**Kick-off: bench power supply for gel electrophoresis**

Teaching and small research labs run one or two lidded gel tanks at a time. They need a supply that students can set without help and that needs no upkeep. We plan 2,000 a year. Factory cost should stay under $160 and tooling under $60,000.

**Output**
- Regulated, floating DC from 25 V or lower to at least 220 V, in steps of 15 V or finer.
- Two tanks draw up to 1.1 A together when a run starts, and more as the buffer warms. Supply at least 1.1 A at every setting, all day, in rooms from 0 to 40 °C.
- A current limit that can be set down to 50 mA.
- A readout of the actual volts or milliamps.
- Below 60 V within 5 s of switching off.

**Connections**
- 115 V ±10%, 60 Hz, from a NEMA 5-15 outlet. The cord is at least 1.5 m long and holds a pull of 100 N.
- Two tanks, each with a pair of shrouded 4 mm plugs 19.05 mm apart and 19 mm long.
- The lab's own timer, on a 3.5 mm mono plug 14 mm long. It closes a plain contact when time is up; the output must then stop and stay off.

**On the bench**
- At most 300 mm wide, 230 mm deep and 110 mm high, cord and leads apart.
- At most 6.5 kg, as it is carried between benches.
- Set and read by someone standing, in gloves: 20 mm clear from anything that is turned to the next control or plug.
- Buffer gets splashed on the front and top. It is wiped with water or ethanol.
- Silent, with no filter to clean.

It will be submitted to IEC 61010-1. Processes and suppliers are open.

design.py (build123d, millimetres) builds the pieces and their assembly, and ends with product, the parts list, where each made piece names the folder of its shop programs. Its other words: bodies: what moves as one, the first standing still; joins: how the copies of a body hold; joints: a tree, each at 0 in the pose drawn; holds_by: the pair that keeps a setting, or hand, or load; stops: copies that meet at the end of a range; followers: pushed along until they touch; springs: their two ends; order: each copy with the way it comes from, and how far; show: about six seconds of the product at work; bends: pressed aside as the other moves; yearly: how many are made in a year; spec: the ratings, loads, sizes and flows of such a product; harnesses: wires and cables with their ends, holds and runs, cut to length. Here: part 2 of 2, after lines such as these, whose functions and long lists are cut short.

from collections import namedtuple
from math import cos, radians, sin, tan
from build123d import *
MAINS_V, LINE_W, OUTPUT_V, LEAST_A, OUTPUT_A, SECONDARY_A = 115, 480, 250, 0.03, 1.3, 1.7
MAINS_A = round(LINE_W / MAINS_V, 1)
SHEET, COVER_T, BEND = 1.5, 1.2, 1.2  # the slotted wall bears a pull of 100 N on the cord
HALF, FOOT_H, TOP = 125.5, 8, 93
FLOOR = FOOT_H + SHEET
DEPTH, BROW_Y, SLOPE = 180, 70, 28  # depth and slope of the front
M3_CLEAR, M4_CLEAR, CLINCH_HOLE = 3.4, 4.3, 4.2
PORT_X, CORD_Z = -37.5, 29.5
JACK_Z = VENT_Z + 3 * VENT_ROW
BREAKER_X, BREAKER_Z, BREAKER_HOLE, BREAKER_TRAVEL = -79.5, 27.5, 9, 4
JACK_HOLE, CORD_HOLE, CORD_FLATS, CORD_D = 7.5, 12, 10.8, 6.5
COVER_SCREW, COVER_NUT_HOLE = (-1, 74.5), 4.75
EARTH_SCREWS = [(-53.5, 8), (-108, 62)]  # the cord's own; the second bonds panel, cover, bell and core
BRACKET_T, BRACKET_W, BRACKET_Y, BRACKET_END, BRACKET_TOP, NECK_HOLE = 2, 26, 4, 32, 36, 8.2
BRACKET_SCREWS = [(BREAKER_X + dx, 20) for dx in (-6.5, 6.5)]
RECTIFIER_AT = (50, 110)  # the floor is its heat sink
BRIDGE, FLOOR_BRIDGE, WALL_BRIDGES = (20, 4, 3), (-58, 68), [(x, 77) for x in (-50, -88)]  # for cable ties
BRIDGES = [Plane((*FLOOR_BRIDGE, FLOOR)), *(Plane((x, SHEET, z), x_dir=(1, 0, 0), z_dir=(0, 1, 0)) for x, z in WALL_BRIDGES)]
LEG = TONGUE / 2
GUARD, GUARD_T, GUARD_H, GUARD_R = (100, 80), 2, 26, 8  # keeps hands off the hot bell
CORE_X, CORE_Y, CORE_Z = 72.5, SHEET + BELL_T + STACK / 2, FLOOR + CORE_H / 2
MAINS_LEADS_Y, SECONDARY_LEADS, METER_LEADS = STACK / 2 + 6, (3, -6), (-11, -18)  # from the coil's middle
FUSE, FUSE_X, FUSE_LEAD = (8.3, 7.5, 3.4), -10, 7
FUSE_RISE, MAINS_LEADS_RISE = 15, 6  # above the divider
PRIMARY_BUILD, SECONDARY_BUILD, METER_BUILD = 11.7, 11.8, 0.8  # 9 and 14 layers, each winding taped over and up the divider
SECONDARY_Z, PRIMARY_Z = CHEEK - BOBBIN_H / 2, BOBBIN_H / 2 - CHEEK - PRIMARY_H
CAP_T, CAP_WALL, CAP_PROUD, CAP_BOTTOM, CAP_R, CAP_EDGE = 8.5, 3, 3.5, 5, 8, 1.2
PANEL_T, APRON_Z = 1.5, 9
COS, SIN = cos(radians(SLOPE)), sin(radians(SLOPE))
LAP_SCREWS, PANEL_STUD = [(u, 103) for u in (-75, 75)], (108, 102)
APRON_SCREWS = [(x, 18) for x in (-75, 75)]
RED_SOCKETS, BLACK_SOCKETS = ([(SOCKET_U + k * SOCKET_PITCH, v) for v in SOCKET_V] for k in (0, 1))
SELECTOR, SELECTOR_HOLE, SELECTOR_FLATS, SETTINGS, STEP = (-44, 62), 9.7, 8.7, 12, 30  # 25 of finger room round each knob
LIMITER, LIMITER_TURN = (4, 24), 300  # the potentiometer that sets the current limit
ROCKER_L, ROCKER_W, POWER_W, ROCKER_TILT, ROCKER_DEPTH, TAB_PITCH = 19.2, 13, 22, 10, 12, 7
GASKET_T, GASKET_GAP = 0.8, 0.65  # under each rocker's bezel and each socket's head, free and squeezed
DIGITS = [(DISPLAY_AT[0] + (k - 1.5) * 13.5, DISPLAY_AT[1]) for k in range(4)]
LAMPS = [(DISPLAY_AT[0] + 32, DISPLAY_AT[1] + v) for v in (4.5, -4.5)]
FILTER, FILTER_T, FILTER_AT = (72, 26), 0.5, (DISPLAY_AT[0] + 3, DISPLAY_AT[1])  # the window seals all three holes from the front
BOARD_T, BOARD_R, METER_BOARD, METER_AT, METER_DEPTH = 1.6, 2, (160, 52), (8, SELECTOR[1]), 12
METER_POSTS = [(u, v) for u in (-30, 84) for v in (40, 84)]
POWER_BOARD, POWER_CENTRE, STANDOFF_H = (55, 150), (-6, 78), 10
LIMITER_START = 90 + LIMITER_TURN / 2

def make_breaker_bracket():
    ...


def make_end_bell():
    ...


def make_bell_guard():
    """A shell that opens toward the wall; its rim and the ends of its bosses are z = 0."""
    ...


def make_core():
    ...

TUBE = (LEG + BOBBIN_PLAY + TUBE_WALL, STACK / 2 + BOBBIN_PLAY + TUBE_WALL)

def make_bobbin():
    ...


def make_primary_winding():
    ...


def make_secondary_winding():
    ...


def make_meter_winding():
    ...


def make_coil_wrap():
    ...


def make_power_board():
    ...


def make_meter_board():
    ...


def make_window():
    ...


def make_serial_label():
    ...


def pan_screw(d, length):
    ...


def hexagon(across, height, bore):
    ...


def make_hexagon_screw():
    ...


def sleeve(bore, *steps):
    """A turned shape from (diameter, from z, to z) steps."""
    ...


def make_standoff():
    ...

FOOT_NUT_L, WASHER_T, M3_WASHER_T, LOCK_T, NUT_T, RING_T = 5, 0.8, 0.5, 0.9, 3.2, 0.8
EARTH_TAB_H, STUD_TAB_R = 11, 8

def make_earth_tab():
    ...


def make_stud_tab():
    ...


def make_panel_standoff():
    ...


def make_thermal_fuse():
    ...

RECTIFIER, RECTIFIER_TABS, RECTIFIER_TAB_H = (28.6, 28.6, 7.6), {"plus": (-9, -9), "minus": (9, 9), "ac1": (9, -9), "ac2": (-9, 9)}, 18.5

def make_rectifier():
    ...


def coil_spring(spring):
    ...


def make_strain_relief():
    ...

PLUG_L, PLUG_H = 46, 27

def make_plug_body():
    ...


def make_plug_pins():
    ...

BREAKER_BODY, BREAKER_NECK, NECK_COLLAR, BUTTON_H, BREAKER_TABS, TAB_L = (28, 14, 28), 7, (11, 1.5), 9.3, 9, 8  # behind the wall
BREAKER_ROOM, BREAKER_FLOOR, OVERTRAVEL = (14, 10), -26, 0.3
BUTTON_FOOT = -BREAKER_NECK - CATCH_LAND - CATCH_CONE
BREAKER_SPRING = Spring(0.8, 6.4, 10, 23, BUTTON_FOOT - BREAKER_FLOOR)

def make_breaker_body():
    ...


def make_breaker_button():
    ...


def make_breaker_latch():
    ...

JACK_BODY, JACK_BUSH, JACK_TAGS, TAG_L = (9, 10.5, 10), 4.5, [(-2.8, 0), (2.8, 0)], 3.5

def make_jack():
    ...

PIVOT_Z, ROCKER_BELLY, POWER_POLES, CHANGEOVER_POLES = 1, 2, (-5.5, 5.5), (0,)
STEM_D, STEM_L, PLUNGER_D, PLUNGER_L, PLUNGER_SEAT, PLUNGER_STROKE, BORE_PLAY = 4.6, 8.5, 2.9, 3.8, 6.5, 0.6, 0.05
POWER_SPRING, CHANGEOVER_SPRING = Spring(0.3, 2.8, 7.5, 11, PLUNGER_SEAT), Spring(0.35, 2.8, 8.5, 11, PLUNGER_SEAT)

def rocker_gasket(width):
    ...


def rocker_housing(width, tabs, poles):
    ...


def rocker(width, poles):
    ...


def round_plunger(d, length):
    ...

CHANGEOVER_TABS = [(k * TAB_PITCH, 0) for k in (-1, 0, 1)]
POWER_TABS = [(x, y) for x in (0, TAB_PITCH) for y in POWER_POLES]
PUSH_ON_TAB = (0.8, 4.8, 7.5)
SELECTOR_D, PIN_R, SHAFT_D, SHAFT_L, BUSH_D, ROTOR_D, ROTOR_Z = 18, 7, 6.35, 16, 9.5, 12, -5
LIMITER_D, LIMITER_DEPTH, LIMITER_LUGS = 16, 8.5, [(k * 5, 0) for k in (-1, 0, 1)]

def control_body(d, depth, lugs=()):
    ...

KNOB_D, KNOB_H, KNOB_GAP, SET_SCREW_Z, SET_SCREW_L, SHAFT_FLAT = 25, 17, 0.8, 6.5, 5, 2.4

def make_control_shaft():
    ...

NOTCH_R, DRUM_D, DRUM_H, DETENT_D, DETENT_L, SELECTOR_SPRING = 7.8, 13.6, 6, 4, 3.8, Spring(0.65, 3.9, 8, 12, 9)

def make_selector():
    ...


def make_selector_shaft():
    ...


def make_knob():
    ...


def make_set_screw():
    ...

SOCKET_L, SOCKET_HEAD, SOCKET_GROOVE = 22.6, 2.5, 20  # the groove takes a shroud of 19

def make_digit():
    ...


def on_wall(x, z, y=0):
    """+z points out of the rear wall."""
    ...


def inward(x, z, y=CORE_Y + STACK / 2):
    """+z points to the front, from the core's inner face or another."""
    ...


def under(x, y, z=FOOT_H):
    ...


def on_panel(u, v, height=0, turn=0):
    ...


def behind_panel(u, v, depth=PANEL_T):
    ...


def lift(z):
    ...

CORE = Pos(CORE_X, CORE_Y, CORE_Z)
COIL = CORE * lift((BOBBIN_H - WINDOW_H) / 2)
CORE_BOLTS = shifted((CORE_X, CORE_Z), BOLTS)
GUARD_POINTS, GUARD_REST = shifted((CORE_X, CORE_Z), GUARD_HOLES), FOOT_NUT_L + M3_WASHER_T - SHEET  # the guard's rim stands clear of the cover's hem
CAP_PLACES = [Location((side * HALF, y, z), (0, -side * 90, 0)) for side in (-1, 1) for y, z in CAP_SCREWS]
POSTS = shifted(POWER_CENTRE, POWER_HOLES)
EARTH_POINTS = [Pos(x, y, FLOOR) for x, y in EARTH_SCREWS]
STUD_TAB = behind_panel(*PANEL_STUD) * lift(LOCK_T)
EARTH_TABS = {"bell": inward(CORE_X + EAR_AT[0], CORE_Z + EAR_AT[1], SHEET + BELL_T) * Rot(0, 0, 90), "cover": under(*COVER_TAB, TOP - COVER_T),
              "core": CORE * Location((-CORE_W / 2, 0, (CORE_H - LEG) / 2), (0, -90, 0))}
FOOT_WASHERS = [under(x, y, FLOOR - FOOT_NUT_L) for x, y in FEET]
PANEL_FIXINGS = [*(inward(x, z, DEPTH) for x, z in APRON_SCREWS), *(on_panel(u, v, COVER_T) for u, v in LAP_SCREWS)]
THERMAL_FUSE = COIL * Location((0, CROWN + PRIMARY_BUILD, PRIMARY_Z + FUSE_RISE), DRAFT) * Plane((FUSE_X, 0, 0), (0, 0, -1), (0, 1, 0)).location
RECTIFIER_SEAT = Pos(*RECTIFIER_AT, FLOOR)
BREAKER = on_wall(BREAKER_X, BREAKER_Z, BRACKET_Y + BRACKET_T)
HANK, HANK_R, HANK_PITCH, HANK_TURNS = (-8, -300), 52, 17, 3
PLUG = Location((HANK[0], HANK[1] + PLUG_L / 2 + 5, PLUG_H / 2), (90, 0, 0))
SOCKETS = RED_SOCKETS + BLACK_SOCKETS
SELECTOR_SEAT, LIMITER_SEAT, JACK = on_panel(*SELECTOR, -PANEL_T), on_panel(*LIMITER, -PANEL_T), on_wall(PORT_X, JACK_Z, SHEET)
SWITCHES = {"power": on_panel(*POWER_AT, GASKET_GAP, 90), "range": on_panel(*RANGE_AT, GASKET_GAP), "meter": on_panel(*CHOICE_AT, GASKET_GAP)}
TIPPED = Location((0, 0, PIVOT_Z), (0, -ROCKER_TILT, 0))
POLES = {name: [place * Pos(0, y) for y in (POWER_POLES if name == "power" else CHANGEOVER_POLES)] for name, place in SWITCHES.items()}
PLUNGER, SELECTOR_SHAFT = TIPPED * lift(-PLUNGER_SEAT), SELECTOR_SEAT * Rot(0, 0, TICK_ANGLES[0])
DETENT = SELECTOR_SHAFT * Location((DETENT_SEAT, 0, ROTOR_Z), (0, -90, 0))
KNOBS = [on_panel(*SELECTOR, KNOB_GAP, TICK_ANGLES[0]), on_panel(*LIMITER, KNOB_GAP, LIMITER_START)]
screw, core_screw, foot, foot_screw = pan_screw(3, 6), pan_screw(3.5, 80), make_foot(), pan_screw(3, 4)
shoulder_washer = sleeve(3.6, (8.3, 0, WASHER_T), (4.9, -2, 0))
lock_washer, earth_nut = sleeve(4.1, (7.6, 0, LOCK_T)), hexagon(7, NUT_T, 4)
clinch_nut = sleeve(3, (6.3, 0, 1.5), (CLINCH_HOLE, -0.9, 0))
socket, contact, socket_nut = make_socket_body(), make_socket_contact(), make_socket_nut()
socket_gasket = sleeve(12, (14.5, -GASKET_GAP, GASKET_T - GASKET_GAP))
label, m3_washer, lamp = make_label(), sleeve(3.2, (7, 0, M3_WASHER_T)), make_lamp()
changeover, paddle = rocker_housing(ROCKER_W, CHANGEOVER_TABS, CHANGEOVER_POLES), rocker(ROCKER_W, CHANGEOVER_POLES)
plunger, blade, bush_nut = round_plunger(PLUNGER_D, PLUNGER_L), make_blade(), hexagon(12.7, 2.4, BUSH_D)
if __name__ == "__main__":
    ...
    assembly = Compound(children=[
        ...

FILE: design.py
        *[place * lift(M3_WASHER_T) * foot_screw for place in FOOT_WASHERS],  # Foot screw
        on_wall(CORE_X, CORE_Z, SHEET) * make_end_bell(),  # End bell-1
        CORE * make_core(),  # Core-1
        COIL * make_bobbin(),  # Bobbin-1
        COIL * make_primary_winding(),  # Primary winding-1
        COIL * make_secondary_winding(),  # Secondary winding-1
        COIL * make_meter_winding(),  # Meter winding-1
        THERMAL_FUSE * make_thermal_fuse(),  # Thermal fuse-1
        COIL * make_coil_wrap(),  # Coil wrap-1
        *[on_wall(x, z) * shoulder_washer for x, z in CORE_BOLTS],  # Shoulder washer
        *[on_wall(x, z, -WASHER_T) * core_screw for x, z in CORE_BOLTS],  # Core screw
        *[inward(x, z) * sleeve(3.7, (11, 0, WASHER_T)) for x, z in CORE_BOLTS],  # Core washer
        *[inward(x, z) * lift(WASHER_T) * sleeve(3.6, (6.7, 0, WASHER_T)) for x, z in CORE_BOLTS],  # Core lock washer
        *[inward(x, z) * lift(2 * WASHER_T) * hexagon(6, 2.8, 3.5) for x, z in CORE_BOLTS],  # Core nut
        *[on_wall(x, z, SHEET) * sleeve(3, (CLINCH_HOLE, 0, FOOT_NUT_L)) for x, z in GUARD_POINTS],  # Guard standoff
        *[on_wall(x, z, SHEET - FOOT_NUT_L) * m3_washer for x, z in GUARD_POINTS],  # Guard washer
        on_wall(CORE_X, CORE_Z, -GUARD_REST) * make_bell_guard(),  # Bell guard-1
        *[on_wall(x, z, -GUARD_REST - GUARD_T) * screw for x, z in GUARD_POINTS],  # Guard screw
        *[under(x, y) * pan_screw(4, 12) for x, y in EARTH_SCREWS],  # Earth screw
        behind_panel(*PANEL_STUD, 0) * sleeve(0, (4, 0, 12)),  # Earth stud-1
        *[place * lock_washer for place in (*EARTH_POINTS, behind_panel(*PANEL_STUD))],  # Earth lock washer
        *[place * lift(LOCK_T) * earth_nut for place in EARTH_POINTS],  # Stud nut
        STUD_TAB * make_stud_tab(),  # Stud tab-1
        STUD_TAB * lift(RING_T) * earth_nut,  # Stud nut-3
        *[place * lift(LOCK_T + NUT_T + RING_T) * lock_washer for place in EARTH_POINTS],  # Lug lock washer
        *[place * lift(2 * LOCK_T + NUT_T + RING_T) * earth_nut for place in EARTH_POINTS],  # Lug nut
        *[place * make_earth_tab() for place in EARTH_TABS.values()],  # Earth tab
        Location() * make_breaker_bracket(),  # Breaker bracket-1
        *[Pos(x, y, FLOOR + BRACKET_T) * clinch_nut for x, y in BRACKET_SCREWS],  # Clinch nut
        *[under(x, y) * screw for x, y in BRACKET_SCREWS],  # Bracket screw
        BREAKER * make_breaker_body(),  # Breaker-1
        BREAKER * make_breaker_button(),  # Breaker button-1
        BREAKER * make_breaker_latch(),  # Breaker latch-1
        BREAKER * lift(BREAKER_FLOOR) * coil_spring(BREAKER_SPRING),  # Breaker spring-1
        BREAKER * sleeve(6.5, (8, 0, BREAKER_NECK), (NECK_COLLAR[0], -NECK_COLLAR[1], 0)),  # Breaker neck-1
        BREAKER * lift(BRACKET_T) * hexagon(11, 2, 8),  # Breaker nut-1
        JACK * make_jack(),  # Timer jack-1
        on_wall(PORT_X, JACK_Z) * sleeve(6.1, (9.8, 0, WASHER_T), (JACK_HOLE - 0.2, -1, 0)),  # Jack washer-1
        on_wall(PORT_X, JACK_Z, -WASHER_T) * sleeve(6, (7.4, 0, 1.6)),  # Jack nut-1
        on_wall(PORT_X, CORD_Z) * make_strain_relief(),  # Strain relief-1
        PLUG * make_plug_body(),  # Mains plug-1
        PLUG * make_plug_pins(),  # Plug pins-1
        RECTIFIER_SEAT * make_rectifier(),  # Rectifier-1
        under(*RECTIFIER_AT) * pan_screw(4, 16),  # Rectifier screw-1
        RECTIFIER_SEAT * lift(RECTIFIER[2]) * lock_washer,  # Rectifier washer-1
        RECTIFIER_SEAT * lift(RECTIFIER[2] + LOCK_T) * earth_nut,  # Rectifier nut-1
        *[Pos(x, y, FLOOR) * make_standoff() for x, y in POSTS],  # Standoff
        *[under(x, y) * make_hexagon_screw() for x, y in POSTS],  # Hexagon screw
        Pos(*POWER_CENTRE, FLOOR + STANDOFF_H) * make_power_board(),  # Power board-1
        *[Pos(x, y, FLOOR + STANDOFF_H + BOARD_T) * screw for x, y in POSTS],  # Board screw
        *[behind_panel(u, v) * clinch_nut for u, v in LAP_SCREWS],  # Clinch nut
        *[behind_panel(u, v, 0) * make_panel_standoff() for u, v in METER_POSTS],  # Panel standoff
        on_panel(*FILTER_AT) * make_window(),  # Window-1
        on_panel(*METER_AT, -METER_DEPTH - BOARD_T) * make_meter_board(),  # Meter board-1
        *[behind_panel(u, v, METER_DEPTH + BOARD_T) * screw for u, v in METER_POSTS],  # Board screw
        *[on_panel(u, v, -METER_DEPTH) * make_digit() for u, v in DIGITS],  # LED display
        on_panel(*LAMPS[0], -METER_DEPTH) * lamp,  # Output lamp-1
        on_panel(*LAMPS[1], -METER_DEPTH) * lamp,  # Fault lamp-1
        SWITCHES["power"] * rocker_housing(POWER_W, POWER_TABS, POWER_POLES),  # Power switch-1
        SWITCHES["power"] * TIPPED * rocker(POWER_W, POWER_POLES),  # Power rocker-1
        SWITCHES["power"] * rocker_gasket(POWER_W),  # Power gasket-1
        *[pole * PLUNGER * coil_spring(POWER_SPRING) for pole in POLES["power"]],  # Power spring
        *[pole * PLUNGER * plunger for pole in POLES["power"]],  # Power plunger
        *[pole * blade for pole in POLES["power"]],  # Power blade
        SWITCHES["range"] * changeover,  # Range switch-1
        SWITCHES["range"] * TIPPED * paddle,  # Range rocker-1
        SWITCHES["range"] * rocker_gasket(ROCKER_W),  # Range gasket-1
        *[pole * PLUNGER * coil_spring(CHANGEOVER_SPRING) for pole in POLES["range"]],  # Range spring
        *[pole * PLUNGER * plunger for pole in POLES["range"]],  # Range plunger
        *[pole * blade for pole in POLES["range"]],  # Range blade
        SWITCHES["meter"] * changeover,  # Meter switch-1
        SWITCHES["meter"] * TIPPED * paddle,  # Meter rocker-1
        SWITCHES["meter"] * rocker_gasket(ROCKER_W),  # Meter gasket-1
        *[pole * PLUNGER * coil_spring(CHANGEOVER_SPRING) for pole in POLES["meter"]],  # Meter spring
        *[pole * PLUNGER * plunger for pole in POLES["meter"]],  # Meter plunger
        *[pole * blade for pole in POLES["meter"]],  # Meter blade
        SELECTOR_SEAT * make_selector(),  # Selector-1
        SELECTOR_SHAFT * make_selector_shaft(),  # Selector shaft-1
        DETENT * coil_spring(SELECTOR_SPRING),  # Selector spring-1
        DETENT * round_plunger(DETENT_D, DETENT_L),  # Selector plunger-1
        on_panel(*SELECTOR) * bush_nut,  # Selector nut-1
        LIMITER_SEAT * control_body(LIMITER_D, LIMITER_DEPTH, LIMITER_LUGS),  # Potentiometer-1
        LIMITER_SEAT * Rot(0, 0, LIMITER_START) * make_control_shaft(),  # Potentiometer shaft-1
        on_panel(*LIMITER) * bush_nut,  # Potentiometer nut-1
        *[place * make_knob() for place in KNOBS],  # Knob
        *[place * Location((SHAFT_D / 2 - SHAFT_FLAT, 0, 0), (0, 0, -90)) * make_set_screw() for place in KNOBS],  # Set screw
        *[on_panel(u, v, GASKET_GAP) * socket for u, v in RED_SOCKETS],  # Red socket
        *[on_panel(u, v, GASKET_GAP) * socket for u, v in BLACK_SOCKETS],  # Black socket
        *[on_panel(u, v, GASKET_GAP) * contact for u, v in SOCKETS],  # Socket contact
        *[on_panel(u, v, GASKET_GAP) * socket_gasket for u, v in SOCKETS],  # Socket gasket
        *[on_panel(u, v, 2 - PANEL_T) * socket_nut for u, v in SOCKETS],  # Socket nut
        *[on_wall(x, z, DEPTH - PANEL_T - SHEET) * clinch_nut for x, z in APRON_SCREWS],  # Clinch nut
        *[place * lift(SHEET) * clinch_nut for place in CAP_PLACES],  # Clinch nut
        *[place * m3_washer for place in PANEL_FIXINGS],  # Panel washer
        *[place * lift(M3_WASHER_T) * screw for place in PANEL_FIXINGS],  # Panel screw
        inward(*COVER_SCREW, SHEET) * sleeve(3.5, (7.1, 0, 1.5), (COVER_NUT_HOLE, -1.4, 0)),  # Cover nut-1
        on_wall(*COVER_SCREW, -COVER_T) * sleeve(3.7, (10.5, 0, WASHER_T)),  # Cover washer-1
        on_wall(*COVER_SCREW, -COVER_T - WASHER_T) * sleeve(3.7, (8, 0, 2.5)),  # Cover collar-1
        on_wall(*COVER_SCREW, -COVER_T - WASHER_T - 2.5) * pan_screw(3.5, 10),  # Cover screw-1
        *[on_wall(x, z, y) * label for x, z, y in ((PORT_X - 0.5, 60.7, 0), (BREAKER_X - 0.5, 38.7, 0), (CORE_X + 1.5, 51, -GUARD_REST - GUARD_H),
                                                 (COVER_SCREW[0] - 25, 76.5, -COVER_T))],  # Label
        on_wall(-103.5, BREAKER_Z) * make_serial_label(),  # Serial label-1
    ])


def made(folder, material, finish, **more):
    return {"folder": folder, "material": material, "finish": finish, **more}


def bought(name, material, finish, grams, *threads):
    """A unit that is sold as such; a thread is (male, d, pitch, from z, to z)."""
    listed = [{"male": male, "d": d, "pitch": pitch, "from": [0, 0, a], "to": [0, 0, b]} for male, d, pitch, a, b in threads]
    return {"bought": name, "material": material, "finish": finish, "grams": grams, **({"threads": listed} if threads else {})}


def rating(spring):
    rate = WIRE_SHEAR_MODULUS * spring.wire ** 4 / (8 * (spring.outer - spring.wire) ** 3 * spring.coils)
    return f"{rate:.2f} N/mm, free length {spring.free}"


def copies(piece, *numbers):
    return [f"{piece}-{n}" for n in numbers]


def every(piece, count):
    return copies(piece, *range(1, count + 1))


def put(names, way=None, travel=20):
    names = [names] if isinstance(names, str) else names
    return {"put": names, "from": way, "travel": travel} if way else {"put": names}


def point(place, *local):
    return [round(c, 2) for c in (place * Pos(*local)).position]


def way(place, *local):
    return [round(c, 4) for c in (place * Pos(*local)).position - place.position]


X, Y, Z, NX, NY, NZ = [1, 0, 0], [0, 1, 0], [0, 0, 1], [-1, 0, 0], [0, -1, 0], [0, 0, -1]
OUT, IN = [0, SIN, COS], [0, -SIN, -COS]
BLACK, STEEL, NYLON = "black plastic", "zinc steel", "#e4e6e2 plastic"
POWER_N, CHANGEOVER_N, SELECTOR_NMM, WIRE_SHEAR_MODULUS = 6, 5, 100, 81500
BREAKER_UNIT = f"thermal circuit breaker 5 A 250 V, push to reset, M8 neck; return spring {rating(BREAKER_SPRING)}"
JACK_UNIT = "jack socket 3.5 mm, mono, panel, with ring nut"
PLUG_UNIT = "NEMA mains plug 5-15P, moulded on 1.8 m of cord SVT 18/3, 10 A"
POWER_UNIT = ("rectangular rocker switch 21 x 24, cut-out 19.2 x 22, 2-pole, 6 A 250 V, sealed to IP65, with panel seal, "
              f"{POWER_N} N; springs {rating(POWER_SPRING)}")
CHANGEOVER_UNIT = ("rectangular rocker switch 21 x 15, cut-out 19.2 x 13, changeover, gold contacts, 250 V, sealed to IP65, with panel seal, "
                   f"{CHANGEOVER_N} N; spring {rating(CHANGEOVER_SPRING)}")
SELECTOR_UNIT = ("rotary switch, 12 positions, 1 pole, gold contacts, 1000 V proof, sealed 3/8-32 bush with flats, board pins, "
                 f"{SELECTOR_NMM} N mm; spring {rating(SELECTOR_SPRING)}")
LIMITER_UNIT = "rotary potentiometer 16 mm, 10k linear, 1500 V proof, sealed 3/8-32 bush with flats, 1/4 in plastic shaft, solder lugs"
KNOB_UNIT = "control knob with set screw, 25 x 17, 1/4 in shaft, aluminium"
SOCKET_UNIT = "4 mm socket, safety type, hole 12.2 mm, 24 A, 1000 V, shroud groove 20 mm deep, with gasket"
M3_SCREW = {"bought": "ISO7045 M3x6"}

PIECES = {
    "Chassis": made("chassis", "steel DC01", "#2a2928 paint"),
    "Cover": made("cover", "steel DC01", "#35537f paint"),
    "Front panel": made("front_panel", "aluminium 5052-H32", "anodised aluminium"),
    "Left cap": made("left_cap", "ABS V0", "#c9c9b4 plastic"),
    "Right cap": made("right_cap", "ABS V0", "#c9c9b4 plastic"),
    "Breaker bracket": made("breaker_bracket", "steel DC01", STEEL),
    "End bell": made("end_bell", "steel DC01", "#2a2928 paint"),
    "Bell guard": made("bell_guard", "PA6-GF30 V0", BLACK),
    "Core": made("core", "grain-oriented electrical steel", "steel"),
    "Bobbin": made("bobbin", "PA6-GF30 V0", "white plastic"),
    "Primary winding": made("primary_winding", "copper winding", "copper"),
    "Secondary winding": made("secondary_winding", "copper winding", "copper"),
    "Meter winding": made("meter_winding", "copper winding", "copper"),
    "Coil wrap": made("coil_wrap", "insulation winding", "#e0c64a plastic"),
    "Power board": made("power_board", "FR4", "green"),
    "Meter board": made("meter_board", "FR4", "green"),
    "Window": made("window", "PC", "clear red"),
    "Label": made("label", "polyester film", "#a9aaae plastic"),
    "Serial label": made("serial_label", "polyester film", "#a9aaae plastic"),
    **{name: M3_SCREW for name in ("Cap screw", "Bracket screw", "Board screw", "Panel screw", "Guard screw")},
    "Foot screw": {"bought": "ISO7045 M3x4"},
    "Earth screw": {"bought": "ISO7045 M4x12"},
    "Hexagon screw": {"bought": "ISO4017 M3x6"},
    "Clinch nut": {"bought": "CLINCH M3"},
    "Earth stud": {"bought": "STUD M4x12"},
    "Rectifier screw": {"bought": "ISO7045 M4x16"},
    **{name: {"bought": "ISO4032 M4"} for name in ("Stud nut", "Lug nut", "Rectifier nut")},
    **{name: {"bought": "ISO7089 M3"} for name in ("Panel washer", "Foot washer", "Guard washer")},
    **{name: {"bought": "STANDOFF M3x5"} for name in ("Foot standoff", "Guard standoff")},
    **{name: bought("toothed lock washer M4, 4.1 x 7.6 x 0.9", STEEL, STEEL, 0.2) for name in ("Earth lock washer", "Lug lock washer", "Rectifier washer")},
    "Earth tab": bought("earth tab 6.3 x 0.8, for capacitor-discharge welding", "steel", "copper", 0.6),
    "Stud tab": bought("push-on tab 6.3 x 0.8 with an M4 eye, bent 90 degrees, tinned brass", "brass", "nickel", 0.8),
    "Thermal fuse": bought("thermal fuse 145 C, 10 A 250 V, radial leads", "bakelite", BLACK, 0.6),
    "Rectifier": bought("bridge rectifier GBPC1210, 12 A 1000 V, insulated base, 6.3 tabs", "epoxy", BLACK, 16),
    "Cover nut": bought("self-clinching nut M3.5, hole 4.75", "steel", STEEL, 0.4, (False, 3.5, 0.6, -1.4, 1.5)),
    "Core screw": bought("pan head screw M3.5 x 80, cross recess", "steel", "nickel", 6.1, (True, 3.5, 0.6, 0, -80)),
    "Cover screw": bought("pan head screw M3.5 x 10, cross recess", "steel", STEEL, 1.3, (True, 3.5, 0.6, 0, -10)),
    "Core nut": bought("hexagon nut M3.5", "steel", STEEL, 0.5, (False, 3.5, 0.6, 0, 2.8)),
    "Core washer": bought("large or penny washer ISO7093 M3.5, 11 x 0.8, zinc steel", "mild steel", STEEL, 0.53),
    "Core lock washer": bought("spring lock washer M3.5, DIN 127 B, 3.6 x 6.7 x 0.8", STEEL, STEEL, 0.15),
    "Shoulder washer": bought("insulating shoulder washer M3.5, 8.3 x 0.8, nylon", "pa6", NYLON, 0.06),
    "Cover washer": bought("plastic washer M3.5, 3.7 x 10.5 x 0.8, nylon", "pa6", "#aab0bd plastic", 0.07),
    "Cover collar": bought("spacer 3.7 x 8 x 2.5, nylon", "pa6", NYLON, 0.1),
    "Jack washer": bought("insulating shoulder washer 6.1 x 9.8 x 0.8, nylon", "pa6", NYLON, 0.06),
    "Standoff": bought("hexagon standoff M3 x 10, female-female, 5.5 across flats, brass", "brass", "brass", 1.7, (False, 3, 0.5, 0, STANDOFF_H)),
    "Panel standoff": bought("blind self-clinching standoff M3 x 12, hole 4.2, thread 6 deep, steel", "steel", STEEL, 1,
                             (False, 3, 0.5, METER_DEPTH / 2, METER_DEPTH)),
    "Foot": bought("rubber foot 15 x 8, hole 4.6, seat 4, 5 kg", "rubber", "black rubber", 1.6),
    "Strain relief": bought("strain relief bushing, hole 12 x 10.8, round cord 6.5", "pa6", BLACK, 1.4),
    "Mains plug": bought(PLUG_UNIT, "pvc", BLACK, 20),
    "Plug pins": bought(PLUG_UNIT, "brass", "brass", 7),
    "Breaker": bought(BREAKER_UNIT, "bakelite", BLACK, 13),
    "Breaker neck": bought(BREAKER_UNIT, "brass", "nickel", 1, (True, 8, 0.75, 0, BREAKER_NECK)),
    "Breaker button": bought(BREAKER_UNIT, "pa6", "white plastic", 1),
    "Breaker latch": {**bought(BREAKER_UNIT, "steel", "steel", 0.6), "flexible": True},  # thermostat bimetal
    "Breaker spring": bought(BREAKER_UNIT, "spring steel", "steel", 0.8),
    "Breaker nut": bought(BREAKER_UNIT, "brass", "nickel", 0.9, (False, 8, 0.75, 0, 2)),
    "Timer jack": bought(JACK_UNIT, "pa6", "nickel", 1.2, (True, 6, 0.5, 0, JACK_BUSH)),
    "Jack nut": bought(JACK_UNIT, "brass", "nickel", 0.2, (False, 6, 0.5, 0, 1.6)),
    "Power switch": bought(POWER_UNIT, "pa66", BLACK, 4.9),
    "Power rocker": bought(POWER_UNIT, "pa66", BLACK, 1.6),
    "Power gasket": bought(POWER_UNIT, "silicone rubber", "black rubber", 0.1),
    **{f"{name} {part}": bought(CHANGEOVER_UNIT, *made_of) for name in ("Range", "Meter") for part, *made_of in
       (("switch", "pa66", BLACK, 3), ("rocker", "pa66", BLACK, 1), ("gasket", "silicone rubber", "black rubber", 0.1))},
    **{f"{name} {part}": bought(POWER_UNIT if name == "Power" else CHANGEOVER_UNIT, *made_of) for name in ("Power", "Range", "Meter") for part, *made_of in
       (("spring", "spring steel", "steel", 0.05), ("plunger", "acetal", "white plastic", 0.03), ("blade", "brass", "brass", 0.2))},
    "Selector": bought(SELECTOR_UNIT, "pa6", BLACK, 6, (True, BUSH_D, 0.79, 0, 5)),
    "Selector shaft": bought(SELECTOR_UNIT, "pa6", BLACK, 1.4),
    "Selector spring": bought(SELECTOR_UNIT, "spring steel", "steel", 0.27),
    "Selector plunger": bought(SELECTOR_UNIT, "hardened steel", "steel", 0.3),
    "Selector nut": bought(SELECTOR_UNIT, "brass", "nickel", 1.4, (False, BUSH_D, 0.79, 0, 2.4)),
    "Potentiometer": bought(LIMITER_UNIT, "pa6", BLACK, 5, (True, BUSH_D, 0.79, 0, 5)),
    "Potentiometer shaft": bought(LIMITER_UNIT, "pa6", BLACK, 0.8),
    "Potentiometer nut": bought(LIMITER_UNIT, "brass", "nickel", 1.4, (False, BUSH_D, 0.79, 0, 2.4)),
    "Knob": {**bought(KNOB_UNIT, "aluminium", "black anodised aluminium", 19.3),
             "threads": [{"male": False, "d": 3, "pitch": 0.5, "from": [-SHAFT_D / 2, 0, SET_SCREW_Z], "to": [-KNOB_D / 2, 0, SET_SCREW_Z]}]},
    "Set screw": {**bought(KNOB_UNIT, "steel", "blackened steel", 0.2), "threads": [
        {"male": True, "d": 3, "pitch": 0.5, "from": [0, -SHAFT_D / 2, SET_SCREW_Z], "to": [0, -SHAFT_D / 2 - SET_SCREW_L, SET_SCREW_Z]}]},
    "Red socket": bought(SOCKET_UNIT, "pa6", "red plastic", 2.3, (True, 12, 1, -SOCKET_L, 0)),
    "Black socket": bought(SOCKET_UNIT, "pa6", BLACK, 2.3, (True, 12, 1, -SOCKET_L, 0)),
    "Socket contact": bought(SOCKET_UNIT, "brass", "nickel", 2),
    "Socket gasket": bought(SOCKET_UNIT, "silicone rubber", "black rubber", 0.05),
    "Socket nut": bought(SOCKET_UNIT, "brass", "nickel", 1.5, (False, 12, 1, -5, -2)),
    "LED display": bought("seven-segment LED display 14.2 mm, red, common anode, 0.1 W", "epoxy", "#5a1210 plastic", 2),
    **{name: bought("LED 3 mm, red, on a 4 mm spacer", "epoxy", "red plastic", 0.2) for name in ("Output lamp", "Fault lamp")},
}

WINDINGS = ["Primary winding-1", "Secondary winding-1", "Meter winding-1"]
LAMP_COPIES = ["Output lamp-1", "Fault lamp-1"]
ROCKERS = {name: (f"{name.title()} switch-1", f"{name.title()} rocker-1") for name in SWITCHES}

# What clicks: a spring presses its plunger, which slides in the moving body, onto a track
Click = namedtuple("Click", "spring plunger track body place length")
CLICKS = {name: [Click(*(f"{name.title()} {part}-{k}" for part in ("spring", "plunger", "blade")), f"{name} rocker", pole * PLUNGER, PLUNGER_SEAT)
                 for k, pole in enumerate(poles, 1)] for name, poles in POLES.items()}
CLICKS["voltage"] = [Click("Selector spring-1", "Selector plunger-1", "Selector-1", "knob", DETENT, SELECTOR_SPRING.fitted)]
PLUNGERS = {click.plunger.lower(): click for clicks in CLICKS.values() for click in clicks}
LATCH = ["Breaker latch-1", "Breaker button-1"]

ORDER = [
    put("Chassis-1"),
    # the chassis gets its clinch parts, and bell and cover their tabs, before they are coated
    put(every("Foot standoff", 4), Z), put(copies("Clinch nut", 5, 6), NY), put("Cover nut-1", Y), put(every("Guard standoff", 4), Y),
    put(copies("Clinch nut", 7, 8, 9), X), put(copies("Clinch nut", 10, 11, 12), NX),
    put(every("Foot", 4), NZ), put(every("Foot washer", 4), NZ), put(every("Foot screw", 4), NZ),
    {"group": "bell", "steps": [put("End bell-1"), put("Earth tab-1", Y)]},
    {"group": "transformer", "steps": [
        put("Bobbin-1"), *({"put": [name], "in_place": "wound"} for name in WINDINGS), put("Thermal fuse-1", Y),
        {"put": ["Coil wrap-1"], "in_place": "wound"}, {"put": ["Core-1"], "in_place": "laced"}, put("Earth tab-3", NX),
        put("@bell", NY, 30)]},
    {"put": ["@transformer"], "path": [[0, 22, 0], [0, 0, 100]]},
    put(every("Shoulder washer", 4), NY), put(every("Core screw", 4), NY, 85),
    put(every("Core washer", 4), Y), put(every("Core lock washer", 4), Y), put(every("Core nut", 4), Y),
    put(every("Guard washer", 4), NY), put("Bell guard-1", NY, 40), put(every("Guard screw", 4), NY, 40),
    put(every("Earth screw", 2), NZ), put(copies("Earth lock washer", 1, 2), Z), put(copies("Stud nut", 1, 2), Z),
    {"group": "breaker", "steps": [
        put("Breaker bracket-1"), put(copies("Clinch nut", 1, 2), Z),
        put(["Breaker-1", "Breaker neck-1", "Breaker spring-1", *LATCH], Y), put("Breaker nut-1", NY)]},
    {"put": ["@breaker"], "path": [[0, 12, 0], [0, 0, 100]]}, put(every("Bracket screw", 2), NZ),
    put("Timer jack-1", Y), put("Jack washer-1", NY), put("Jack nut-1", NY),
    put(["Mains plug-1", "Plug pins-1"], NY), put("Strain relief-1", NY), put("Lug lock washer-1", Z), put("Lug nut-1", Z),
    put("Rectifier-1", Z), put("Rectifier screw-1", NZ), put("Rectifier washer-1", Z), put("Rectifier nut-1", Z),
    put(every("Standoff", 4), Z), put(every("Hexagon screw", 4), NZ),
    {"put": ["Power board-1"], "path": [[0, 7, 0], [0, 0, 8], [0, 45, 0], [0, 0, 90]]}, put(every("Board screw", 4), Z),
    put("Lug lock washer-2", Z), put("Lug nut-2", Z),
    {"group": "panel", "steps": [
        put("Front panel-1"), put(copies("Clinch nut", 3, 4), IN), put([*every("Panel standoff", 4), "Earth stud-1"], OUT),
        put("Earth lock washer-3", IN), put("Stud tab-1", IN), put("Stud nut-3", IN), put("Window-1", OUT),
        *(put([*pair, f"{name.title()} gasket-1", *(copy for click in CLICKS[name] for copy in (click.spring, click.plunger, click.track))], OUT, 30)
          for name, pair in ROCKERS.items()),
        *(put([body, f"Socket contact-{k + 1}", f"Socket gasket-{k + 1}"], OUT, 40) for k, body in enumerate(every("Red socket", 2) + every("Black socket", 2))),
        put(every("Socket nut", 4), IN, 40), put(["Potentiometer-1", "Potentiometer shaft-1"], IN, 30), put("Potentiometer nut-1", OUT),
        {"group": "meter", "steps": [
            put("Meter board-1"), put([*every("LED display", 4), *LAMP_COPIES], OUT),
            put(["Selector-1", "Selector shaft-1", "Selector spring-1", "Selector plunger-1"], OUT)]},
        put("@meter", IN, 30), put(copies("Board screw", 5, 6, 7, 8), IN),
        put("Selector nut-1", OUT), put(every("Knob", 2), OUT), *(put(f"Set screw-{k}", way(knob, -1, 0, 0)) for k, knob in enumerate(KNOBS, 1))]},
    put("@panel", OUT, 80), put(copies("Panel washer", 1, 2), Y), put(copies("Panel screw", 1, 2), Y),
    {"group": "cover", "steps": [put("Cover-1"), put("Earth tab-2", NZ)]},
    put("@cover", Z, 40), put(copies("Panel washer", 3, 4), OUT), put(copies("Panel screw", 3, 4), OUT),
    put("Cover washer-1", NY), put("Cover collar-1", NY), put("Cover screw-1", NY),
    put("Left cap-1", NX), put(copies("Cap screw", 1, 2, 3), NX), put("Right cap-1", X), put(copies("Cap screw", 4, 5, 6), X),
    put([*every("Label", 4), "Serial label-1"], NY),
]

# Wiring inside the case

def end(copy, by, place, depth, pins, out=None):
    """Terminals that lie so deep behind a unit's seat; pins gives each one's name and place."""
    x, y = (sum(c) / len(pins) for c in zip(*pins.values()))
    return {"on": copy, "by": by, "at": point(place, x, y, -depth), "out": out or way(place, 0, 0, -1),
            "pins": {name: point(place, *p, -depth) for name, p in pins.items()}}


def front_leads(winding, place, build=SECONDARY_BUILD):
    return {"on": winding, "by": "lead", "at": point(COIL, place[0], TUBE[1] + build + 1, place[1]), "out": Y, "row": X, "pitch": 4}


def mains_leads(copy, at):
    return {"on": copy, "by": "lead", "at": at, "out": NX, "row": Z, "pitch": 4}


def rectifier_tabs(*names):
    return {name: end("Rectifier-1", "solder", RECTIFIER_SEAT, -RECTIFIER_TAB_H, {"1": RECTIFIER_TABS[name]}, Z) for name in names}


def ring(copy, place, out):
    return {"on": copy, "by": "ring M4", "at": point(place, 0, 0, LOCK_T + NUT_T), "out": out, "row": way(place, 0, 0, 1)}


def tie(bridge, bundle):
    return {"tie": "Chassis-1", "at": point(BRIDGES[bridge].location, 0, 0, BRIDGE[2] + bundle / 2), "along": X}


def header(board, ref):
    return {"board": f"{board} board-1", "ref": ref}


def power_tabs(first):
    return end("Power switch-1", "spade 4.8", SWITCHES["power"], ROCKER_DEPTH + PUSH_ON_TAB[2], dict(zip("LN", POWER_TABS[first:])))


def earth_tab(copy, place):
    return end(copy, "spade 6.3", place, -EARTH_TAB_H, {"1": (0, 0)}, way(place, 0, 0, 1))

def rocker_tabs(name):
    return end(ROCKERS[name][0], "solder", SWITCHES[name], ROCKER_DEPTH + 6, dict(zip("123", CHANGEOVER_TABS)))


def control_leads(name, tabs, ref, run, nets):
    """Soldered to a control on the panel, and plugged into the meter board."""
    return {"name": name, "after": "Board screw-8", "runs": [["control", *run, "board"]],
            "ends": {"control": tabs, "board": {**header("Meter", ref), "keyed": "each control's leads reach only their own header"}},
            "wires": [[net, f"control.{k}", f"board.{k}", f"AWG24 {COLOURS[k]}", 0.01] for k, net in enumerate(nets.split(), 1)]}


def breaker_tab(side):
    return end("Breaker-1", "spade 6.3", BREAKER, BREAKER_BODY[2] + TAB_L, {"1": (side * BREAKER_TABS, 0)})


def hank():
    return [point(Location((*HANK, CORD_D / 2), (0, 0, -a)), -HANK_R - HANK_PITCH * a / 360, 0, 0) for a in range(-60, 360 * HANK_TURNS + 1, 30)]


COLOURS = "brown red orange yellow blue violet".split()
HARNESSES = [
    {"name": "Mains", "after": "Strain relief-1",
     "ends": {"plug": {"on": "Mains plug-1", "by": "mould", "at": point(PLUG, 0, 0, PLUG_L), "out": NY},
              "cores": {"by": "strip", "at": [PORT_X, 18, CORD_Z], "along": Y}, "out": breaker_tab(-1),
              **{name: {**terminal, "fitted_in_place": True} for name, terminal in  # crimped once the cord is through the wall
                 (("earth", ring("Stud nut-1", EARTH_POINTS[0], Y)), ("in", breaker_tab(1)), ("line", power_tabs(0)))}},
     "holds": {"relief": {"by": "Strain relief-1", "at": [PORT_X, 1.5, CORD_Z], "along": Y}, "floor": tie(0, 3.4)},
     "runs": [["plug", 1800, *hank(), [-85, -235, 5], [-66, -165, 19], [-57, -85, 28], [-47, -35, 29], "relief", 16.5, "cores"],
              ["cores", 110, [-41, 46, 38], [-54, 50, 44], [-57, 38, 24], "earth"],
              {"via": ["cores", 78, [-42, 52, 30], [-58, 68, 30], "in"], "cover": "sleeve"},
              {"via": ["cores", 65, [-38, 45, 22], [-42, 62, 16], "floor"], "cover": "sleeve"},
              {"via": ["floor", 110, [-86, 72, 17], [-106, 92, 14], [-110, 108, 17], "line"], "cover": "sleeve"},
              ["out", 100, [-82, 76, 28], [-84, 98, 18], [-96, 112, 15], "line"]],
     "cables": [{"kind": "3xAWG18 mains cord SVT", "d": CORD_D, "from": "plug", "to": "cores",
                 "cores": [["L", "L", "L", "black", MAINS_A], ["N", "N", "N", "white", MAINS_A], ["PE", "PE", "PE", "green", 0]]}],
     "wires": [["L", "cores.L", "in.1", "AWG18 black", MAINS_A], ["N", "cores.N", "line.N", "AWG18 white", MAINS_A],
               ["PE", "cores.PE", "earth.1", "AWG18 green"], ["L fused", "out.1", "line.L", "AWG18 600 V black", MAINS_A]]},
    {"name": "Primary", "after": "Core nut-4",
     "ends": {"fuse": mains_leads("Thermal fuse-1", point(THERMAL_FUSE, 0, FUSE[1] / 2 + FUSE_LEAD, FUSE[2] / 2)), "switch": power_tabs(2),
              "coil": mains_leads("Primary winding-1", point(COIL, -TUBE[0] - PRIMARY_BUILD + 0.5, MAINS_LEADS_Y, PRIMARY_Z + MAINS_LEADS_RISE))},
     "holds": {"fork": {"at": [16, 80, 65], "along": NX}, "middle": tie(1, 6.6), "left": tie(2, 6.6)},
     "runs": [["fuse", 38, "fork"], ["coil", 31, "fork"],
              {"via": ["fork", 115, [-10, 70, 72], [-20, 46, 75], [-26, 20, 77], "middle", 38, "left"], "cover": "sleeve"},
              {"via": ["left", 150, [-114, 20, 72], [-117, 50, 48], [-114, 82, 26], [-108, 100, 22], "switch"], "cover": "sleeve"}],
     "wires": [["L switched", "switch.L", "fuse.1", "AWG18 600 V black", MAINS_A], ["L guarded", "fuse.2", "coil.1", "AWG18 600 V black", MAINS_A],
               ["N switched", "switch.N", "coil.2", "AWG18 600 V white", MAINS_A]]},
    {"name": "Earth", "after": "Board screw-4",
     "ends": {"floor": ring("Stud nut-2", EARTH_POINTS[1], NY), "panel": earth_tab("Stud tab-1", STUD_TAB * Pos(-STUD_TAB_R, 0, 0)),
              **{name: earth_tab(f"Earth tab-{k}", place) for k, (name, place) in enumerate(EARTH_TABS.items(), 1)}},
     "holds": {"fork": {"at": [-103, 30, 42], "along": Z}, "split": {"at": [-20, 30, 85], "along": X}},
     "runs": [{"via": ["floor", 45, [-106, 36, 20], "fork"], "cover": "ties"}, ["fork", 90, [-100, 32, 64], [-92, 50, 56], [-96, 66, 44], "panel"],
              ["fork", 100, [-92, 28, 66], [-74, 28, 62], [-66, 38, 52], "cover"], ["fork", 115, [-92, 22, 72], [-60, 24, 85], "split"],
              ["split", 28, "core"], ["split", 52, [2, 30, 76], [14, 34, 72], "bell"]],
     "wires": [["PE", "floor.1", f"{name}.1", "AWG18 green-yellow"] for name in ("panel", *EARTH_TABS)]},
    {"name": "Secondary", "after": "Rectifier nut-1",
     "ends": {"coil": front_leads("Secondary winding-1", SECONDARY_LEADS), **rectifier_tabs("ac1", "ac2")},
     "runs": [["coil", 40, [74, 98, 43], [63, 102, 42], "ac1"], ["coil", 70, [75, 101, 41], [64, 110, 36], [48, 116, 39], "ac2"]],
     "wires": [[f"SECONDARY{k}", f"coil.{k}", f"ac{k}.1", "AWG20 600 V yellow", SECONDARY_A] for k in (1, 2)]},
    {"name": "Rectified", "after": "Board screw-4",
     "ends": {**rectifier_tabs("plus", "minus"), "board": {**header("Power", "J1"), "keyed": "a 3-way housing; the output's is 4-way"}},
     "holds": {"fork": {"at": [32, 87, 44], "along": [-0.6, -0.8, 0]}},
     "runs": [["plus", 26, "fork"], ["minus", 62, [56, 114, 43], [42, 102, 47], "fork"],
              {"via": ["fork", 70, [21, 74, 50], [17, 58, 54], "board"], "cover": "twisted"}],
     "wires": [["PLUS", "plus.1", "board.1", "AWG20 600 V red", SECONDARY_A], ["MINUS", "minus.1", "board.3", "AWG20 600 V blue", SECONDARY_A]]},
    {"name": "Output", "after": "Board screw-4",
     "ends": {"board": {**header("Power", "J2"), "out": X},
              **{name: end(f"Socket contact-{k + 1}", "solder", on_panel(*SOCKETS[k], GASKET_GAP), SOCKET_L + TAB_L, {"1": (0, 0)})
                 for k, name in enumerate(("red1", "red2", "black1", "black2"))}},
     "holds": {"fork": {"at": [68, 130, 14], "along": X}},
     "runs": [{"via": ["board", 45, [40, 131, 23], [52, 130, 16], "fork"], "cover": "sleeve"},
              ["fork", 55, [96, 124, 13], "red1", 50, "red2"], ["fork", 30, "black1", 50, "black2"]],
     "wires": [[net, a, f"{b}.1", f"AWG22 600 V {colour}", OUTPUT_A] for net, pin, colour in (("HV", 4, "red"), ("RETURN", 1, "black"))
               for a, b in ((f"board.{pin}", f"{colour}1"), (f"{colour}1.1", f"{colour}2"))]},
    control_leads("Range choice", rocker_tabs("range"), "J4", [50, [44, 148, 17], [44, 134, 22]], "LOW REF HIGH"),
    control_leads("Meter choice", rocker_tabs("meter"), "J5", [55, [-56, 146, 16], [-66, 130, 20]], "V1000 CHOSEN SHUNT"),
    control_leads("Current limit", end("Potentiometer-1", "solder", LIMITER_SEAT, LIMITER_DEPTH + TAG_L, dict(zip("123", LIMITER_LUGS)), NY),
                  "J6", [45, [-6, 138, 28], [-11, 126, 27]], "FOOT LIMIT HEAD"),
    {"name": "Meter link", "after": "Board screw-4",  # its two plugs are alike and have no key of their own
     "ends": {"power": {**header("Power", "J3"), "keyed": "wired pin to pin, so either plug suits either board"}, "meter": header("Meter", "J2")},
     "runs": [["power", 90, [-32, 102, 44], [-26, 84, 48], [-8, 88, 44], "meter"]],
     "wires": [[net, f"power.{k}", f"meter.{k}", f"AWG24 {COLOURS[k]}", 0.01] for k, net in enumerate("DRIVE GND SHUNT V100 V200".split(), 1)]},
    {"name": "Meter supply", "after": "Board screw-4",
     "ends": {"coil": front_leads("Meter winding-1", METER_LEADS, SECONDARY_BUILD + METER_BUILD), "meter": header("Meter", "J1")},
     "runs": [{"via": ["coil", 80, [56, 96, 33], [40, 93, 35], [24, 91, 40], "meter"], "cover": "twisted"}],
     "wires": [[net, f"coil.{k}", f"meter.{k}", "AWG24 violet", 0.5] for k, net in enumerate(("FEED", "AC2"), 1)]},
    {"name": "Timer", "after": "Board screw-4",
     "ends": {"jack": end("Timer jack-1", "solder", JACK, JACK_BODY[2] + TAG_L, dict(zip("12", JACK_TAGS))), "board": header("Meter", "J3")},
     "runs": [{"via": ["jack", 140, [-38, 40, 56], [-46, 80, 50], [-68, 100, 36], "board"], "cover": "sleeve"}],
     "wires": [["TIP", "jack.1", "board.1", "AWG24 orange", 0.01], ["SLEEVE", "jack.2", "board.2", "AWG24 grey", 0.01]]},
]

USUAL = "usual values of such bought parts, not measured"


def plugging(act, mate, copy, at, travel, newtons, cause):
    return {"act": act, "mate": mate, "from": 0, "to": travel, "grip": copy, "at": at, "hold": "Chassis-1", "by": [cause],
            "curve": [[0, 0], [travel / 5, newtons], [travel / 3, 0.7 * newtons], [travel, 0.8 * newtons]], "source": USUAL}


def causes(joint):
    return [cause for click in CLICKS[joint] for cause in (click.spring, [click.plunger, click.track])] + ["grease"]


def rocking(act, name, newtons):
    return {"act": act, "joint": name, "from": 0, "to": 2 * ROCKER_TILT, "grip": ROCKERS[name][1], "at": point(SWITCHES[name] * TIPPED, 6, 0, 2.4),
            "hold": "Chassis-1", "by": causes(name), "source": "worked",
            "curve": [[a, round(share * newtons, 1)] for a, share in ((0, 0), (0.5, 1), (7.5, 0.75), (10, 0.2), (12.5, -0.25), (19.5, -0.33), (20, 1))]}


GRAMS = 5900
ACTS = [
    {"act": "lift", "mate": "bench", "from": 0, "to": 50, "grip": "Right cap-1", "at": [HALF + CAP_T, CORE_Y + LEG, CORE_Z], "by": ["weight"],
     "curve": [[0, 0], [1, GRAMS / 100], [50, GRAMS / 100]], "source": "worked"},  # two hands share this, one under each cap
    plugging("push in a tank lead", "4 mm plug", "Socket contact-1", point(on_panel(*SOCKETS[0], GASKET_GAP), 0, 0, SOCKET_HEAD), 19, 15, "spring cage of the plug"),
    plugging("push in the timer's plug", "3.5 mm jack plug", "Timer jack-1", point(JACK, 0, 0, JACK_BUSH), 14, 10, "tip spring inside the bought jack"),
    plugging("plug into the mains", "NEMA 5-15 outlet", "Mains plug-1", point(PLUG, 0, 0, 5), 16, 35, "contacts of the outlet"),
    rocking("choose the range", "range", CHANGEOVER_N),
    {"act": "knob detent", "joint": "voltage", "from": 0, "to": STEP * (SETTINGS - 1), "grip": "Knob-1", "at": point(KNOBS[0], KNOB_D / 2, 0, KNOB_H / 2),
     "hold": "Chassis-1", "by": causes("voltage"), "source": "worked",
     "curve": [[k * STEP + a, torque] for k in range(SETTINGS - 1) for a, torque in ((0, 0), (1, SELECTOR_NMM), (9, 75), (15, 25), (21, -20), (29, -35))]
     + [[STEP * (SETTINGS - 1), 0]]},
    {"act": "set the current limit", "joint": "current", "from": 0, "to": LIMITER_TURN, "grip": "Knob-2", "at": point(KNOBS[1], KNOB_D / 2, 0, KNOB_H / 2),
     "hold": "Chassis-1", "by": ["seal and grease inside the bought potentiometer"], "curve": [[0, 0], [2, 18], [6, 14], [LIMITER_TURN, 14]], "source": USUAL},
    rocking("switch on", "power", POWER_N),
    rocking("choose volts or milliamps", "meter", CHANGEOVER_N),
    {"act": "reset the breaker", "joint": "breaker", "from": BREAKER_TRAVEL, "to": 0, "grip": "Breaker button-1", "at": point(BREAKER, 0, 0, BUTTON_H),
     "hold": "Chassis-1", "by": ["Breaker spring-1", LATCH], "source": "worked",
     "curve": [[4, 4.8], [1.8, 10], [0.8, 14.8], [0.7, 13.1], [0.1, 14.6], [0, 14.3]]},
]

product = {
    "name": "Electrophoresis power supply, 250 V",
    "yearly": 2000,
    "pieces": PIECES,
    "bodies": {"case": ["Chassis-1"], "knob": ["Selector shaft-1", "Knob-1", "Set screw-1"], "button": ["Breaker button-1"],
               "current knob": ["Potentiometer shaft-1", "Knob-2", "Set screw-2"], **{f"{name} rocker": [pair[1]] for name, pair in ROCKERS.items()},
               **{name: [click.plunger] for name, click in PLUNGERS.items()}},
    "joins": [
        # self-clinching: the sheet flows into an undercut, which isn't drawn
        *([name, "Chassis-1", "press"] for name in [*every("Foot standoff", 4), *every("Guard standoff", 4), *copies("Clinch nut", *range(5, 13)), "Cover nut-1"]),
        *([name, "Breaker bracket-1", "press"] for name in copies("Clinch nut", 1, 2)),
        *([name, "Front panel-1", "press"] for name in [*copies("Clinch nut", 3, 4), *every("Panel standoff", 4), "Earth stud-1"]),
        # by capacitor discharge, which leaves no mark outside
        ["Earth tab-1", "End bell-1", "weld"], ["Earth tab-2", "Cover-1", "weld"], ["Earth tab-3", "Core-1", "weld"],
        # one dip in varnish, cured under 110 C to spare the thermal fuse, binds coil and sheets; the earth tab and the washers' seats stay bare
        *([name, "Bobbin-1", "glue"] for name in ("Primary winding-1", "Secondary winding-1", "Coil wrap-1", "Core-1")),
        ["Meter winding-1", "Secondary winding-1", "glue"], ["Thermal fuse-1", "Primary winding-1", "glue"],
        *([pair[0], "Front panel-1", "snap"] for pair in ROCKERS.values()),
        # by pins that aren't drawn
        *([name, "Meter board-1", "solder"] for name in [*every("LED display", 4), *LAMP_COPIES, "Selector-1"]),
        # labels and window are self-adhesive
        *([name, "Chassis-1", "glue"] for name in ("Label-1", "Label-2", "Serial label-1")),
        ["Label-3", "Bell guard-1", "glue"], ["Label-4", "Cover-1", "glue"], ["Window-1", "Front panel-1", "glue"], ["Strain relief-1", "Chassis-1", "snap"]],
    "joints": [
        {"name": "voltage", "type": "hinge", "on": "case", "moves": "knob", "at": point(KNOBS[0], 0, 0, 0), "axis": IN,
         "range": [0, STEP * (SETTINGS - 1)], "holds_by": ["Selector plunger-1", "Selector-1"]},
        {"name": "current", "type": "hinge", "on": "case", "moves": "current knob", "at": point(KNOBS[1], 0, 0, 0), "axis": IN,
         "range": [0, LIMITER_TURN], "holds_by": ["Potentiometer-1", "Potentiometer shaft-1"]},
        *({"name": name, "type": "hinge", "on": "case", "moves": f"{name} rocker", "at": point(place, 0, 0, PIVOT_Z), "axis": way(place, 0, 1, 0),
           "range": [0, 2 * ROCKER_TILT], "holds_by": [CLICKS[name][0].plunger, CLICKS[name][0].track]} for name, place in SWITCHES.items()),
        {"name": "breaker", "type": "slide", "on": "case", "moves": "button", "at": point(BREAKER, 0, 0, 0), "axis": NY,
         "range": [0, BREAKER_TRAVEL], "holds_by": LATCH},
        *({"name": name, "type": "slide", "on": click.body, "moves": name, "at": point(click.place, 0, 0, 0), "axis": way(click.place, 0, 0, 1),
           "range": [0, PLUNGER_STROKE]} for name, click in PLUNGERS.items())],
    "stops": [*({"joint": name, "at": at, "between": list(pair)} for name, pair in ROCKERS.items() for at in (0, 2 * ROCKER_TILT)),
              {"joint": "breaker", "at": BREAKER_TRAVEL, "between": ["Breaker-1", "Breaker button-1"]}],
    "followers": [{"joint": name, "between": [click.plunger, click.track], "toward": -1} for name, click in PLUNGERS.items()],
    "bends": [LATCH],
    "springs": [*({"copy": click.spring, "from": [click.body, point(click.place, 0, 0, click.length)], "to": [name, point(click.place, 0, 0, 0)]}
                  for name, click in PLUNGERS.items()),
                {"copy": "Breaker spring-1", "from": ["case", point(BREAKER, 0, 0, BREAKER_FLOOR)], "to": ["button", point(BREAKER, 0, 0, BUTTON_FOOT)]}],
    "order": ORDER,
    "harnesses": HARNESSES,
    "spec": {"volts": MAINS_V, "watts": LINE_W, "size": [2 * (HALF + CAP_T), None, TOP + CAP_PROUD], "grams": GRAMS, "range_c": [0, 40],
             "mates": [["Socket contact-1", "4 mm socket"]], "meets": ["water", "ethanol"], "acts": ACTS,
             "loads": [{"on": "Strain relief-1", "newtons": 100, "way": NY}, {"on": "Red socket-1", "newtons": 20, "way": IN}]},
    "show": [{"move": {"power": 20}, "seconds": 0.6}, {"light": True, "seconds": 0.8}, {"move": {"current": 200}, "seconds": 1},
             {"move": {"voltage": 330}, "seconds": 1.6}, {"move": {"meter": 20}, "seconds": 0.5}, {"move": {"voltage": 30}, "seconds": 1},
             {"move": {"range": 20}, "seconds": 0.5}],
}
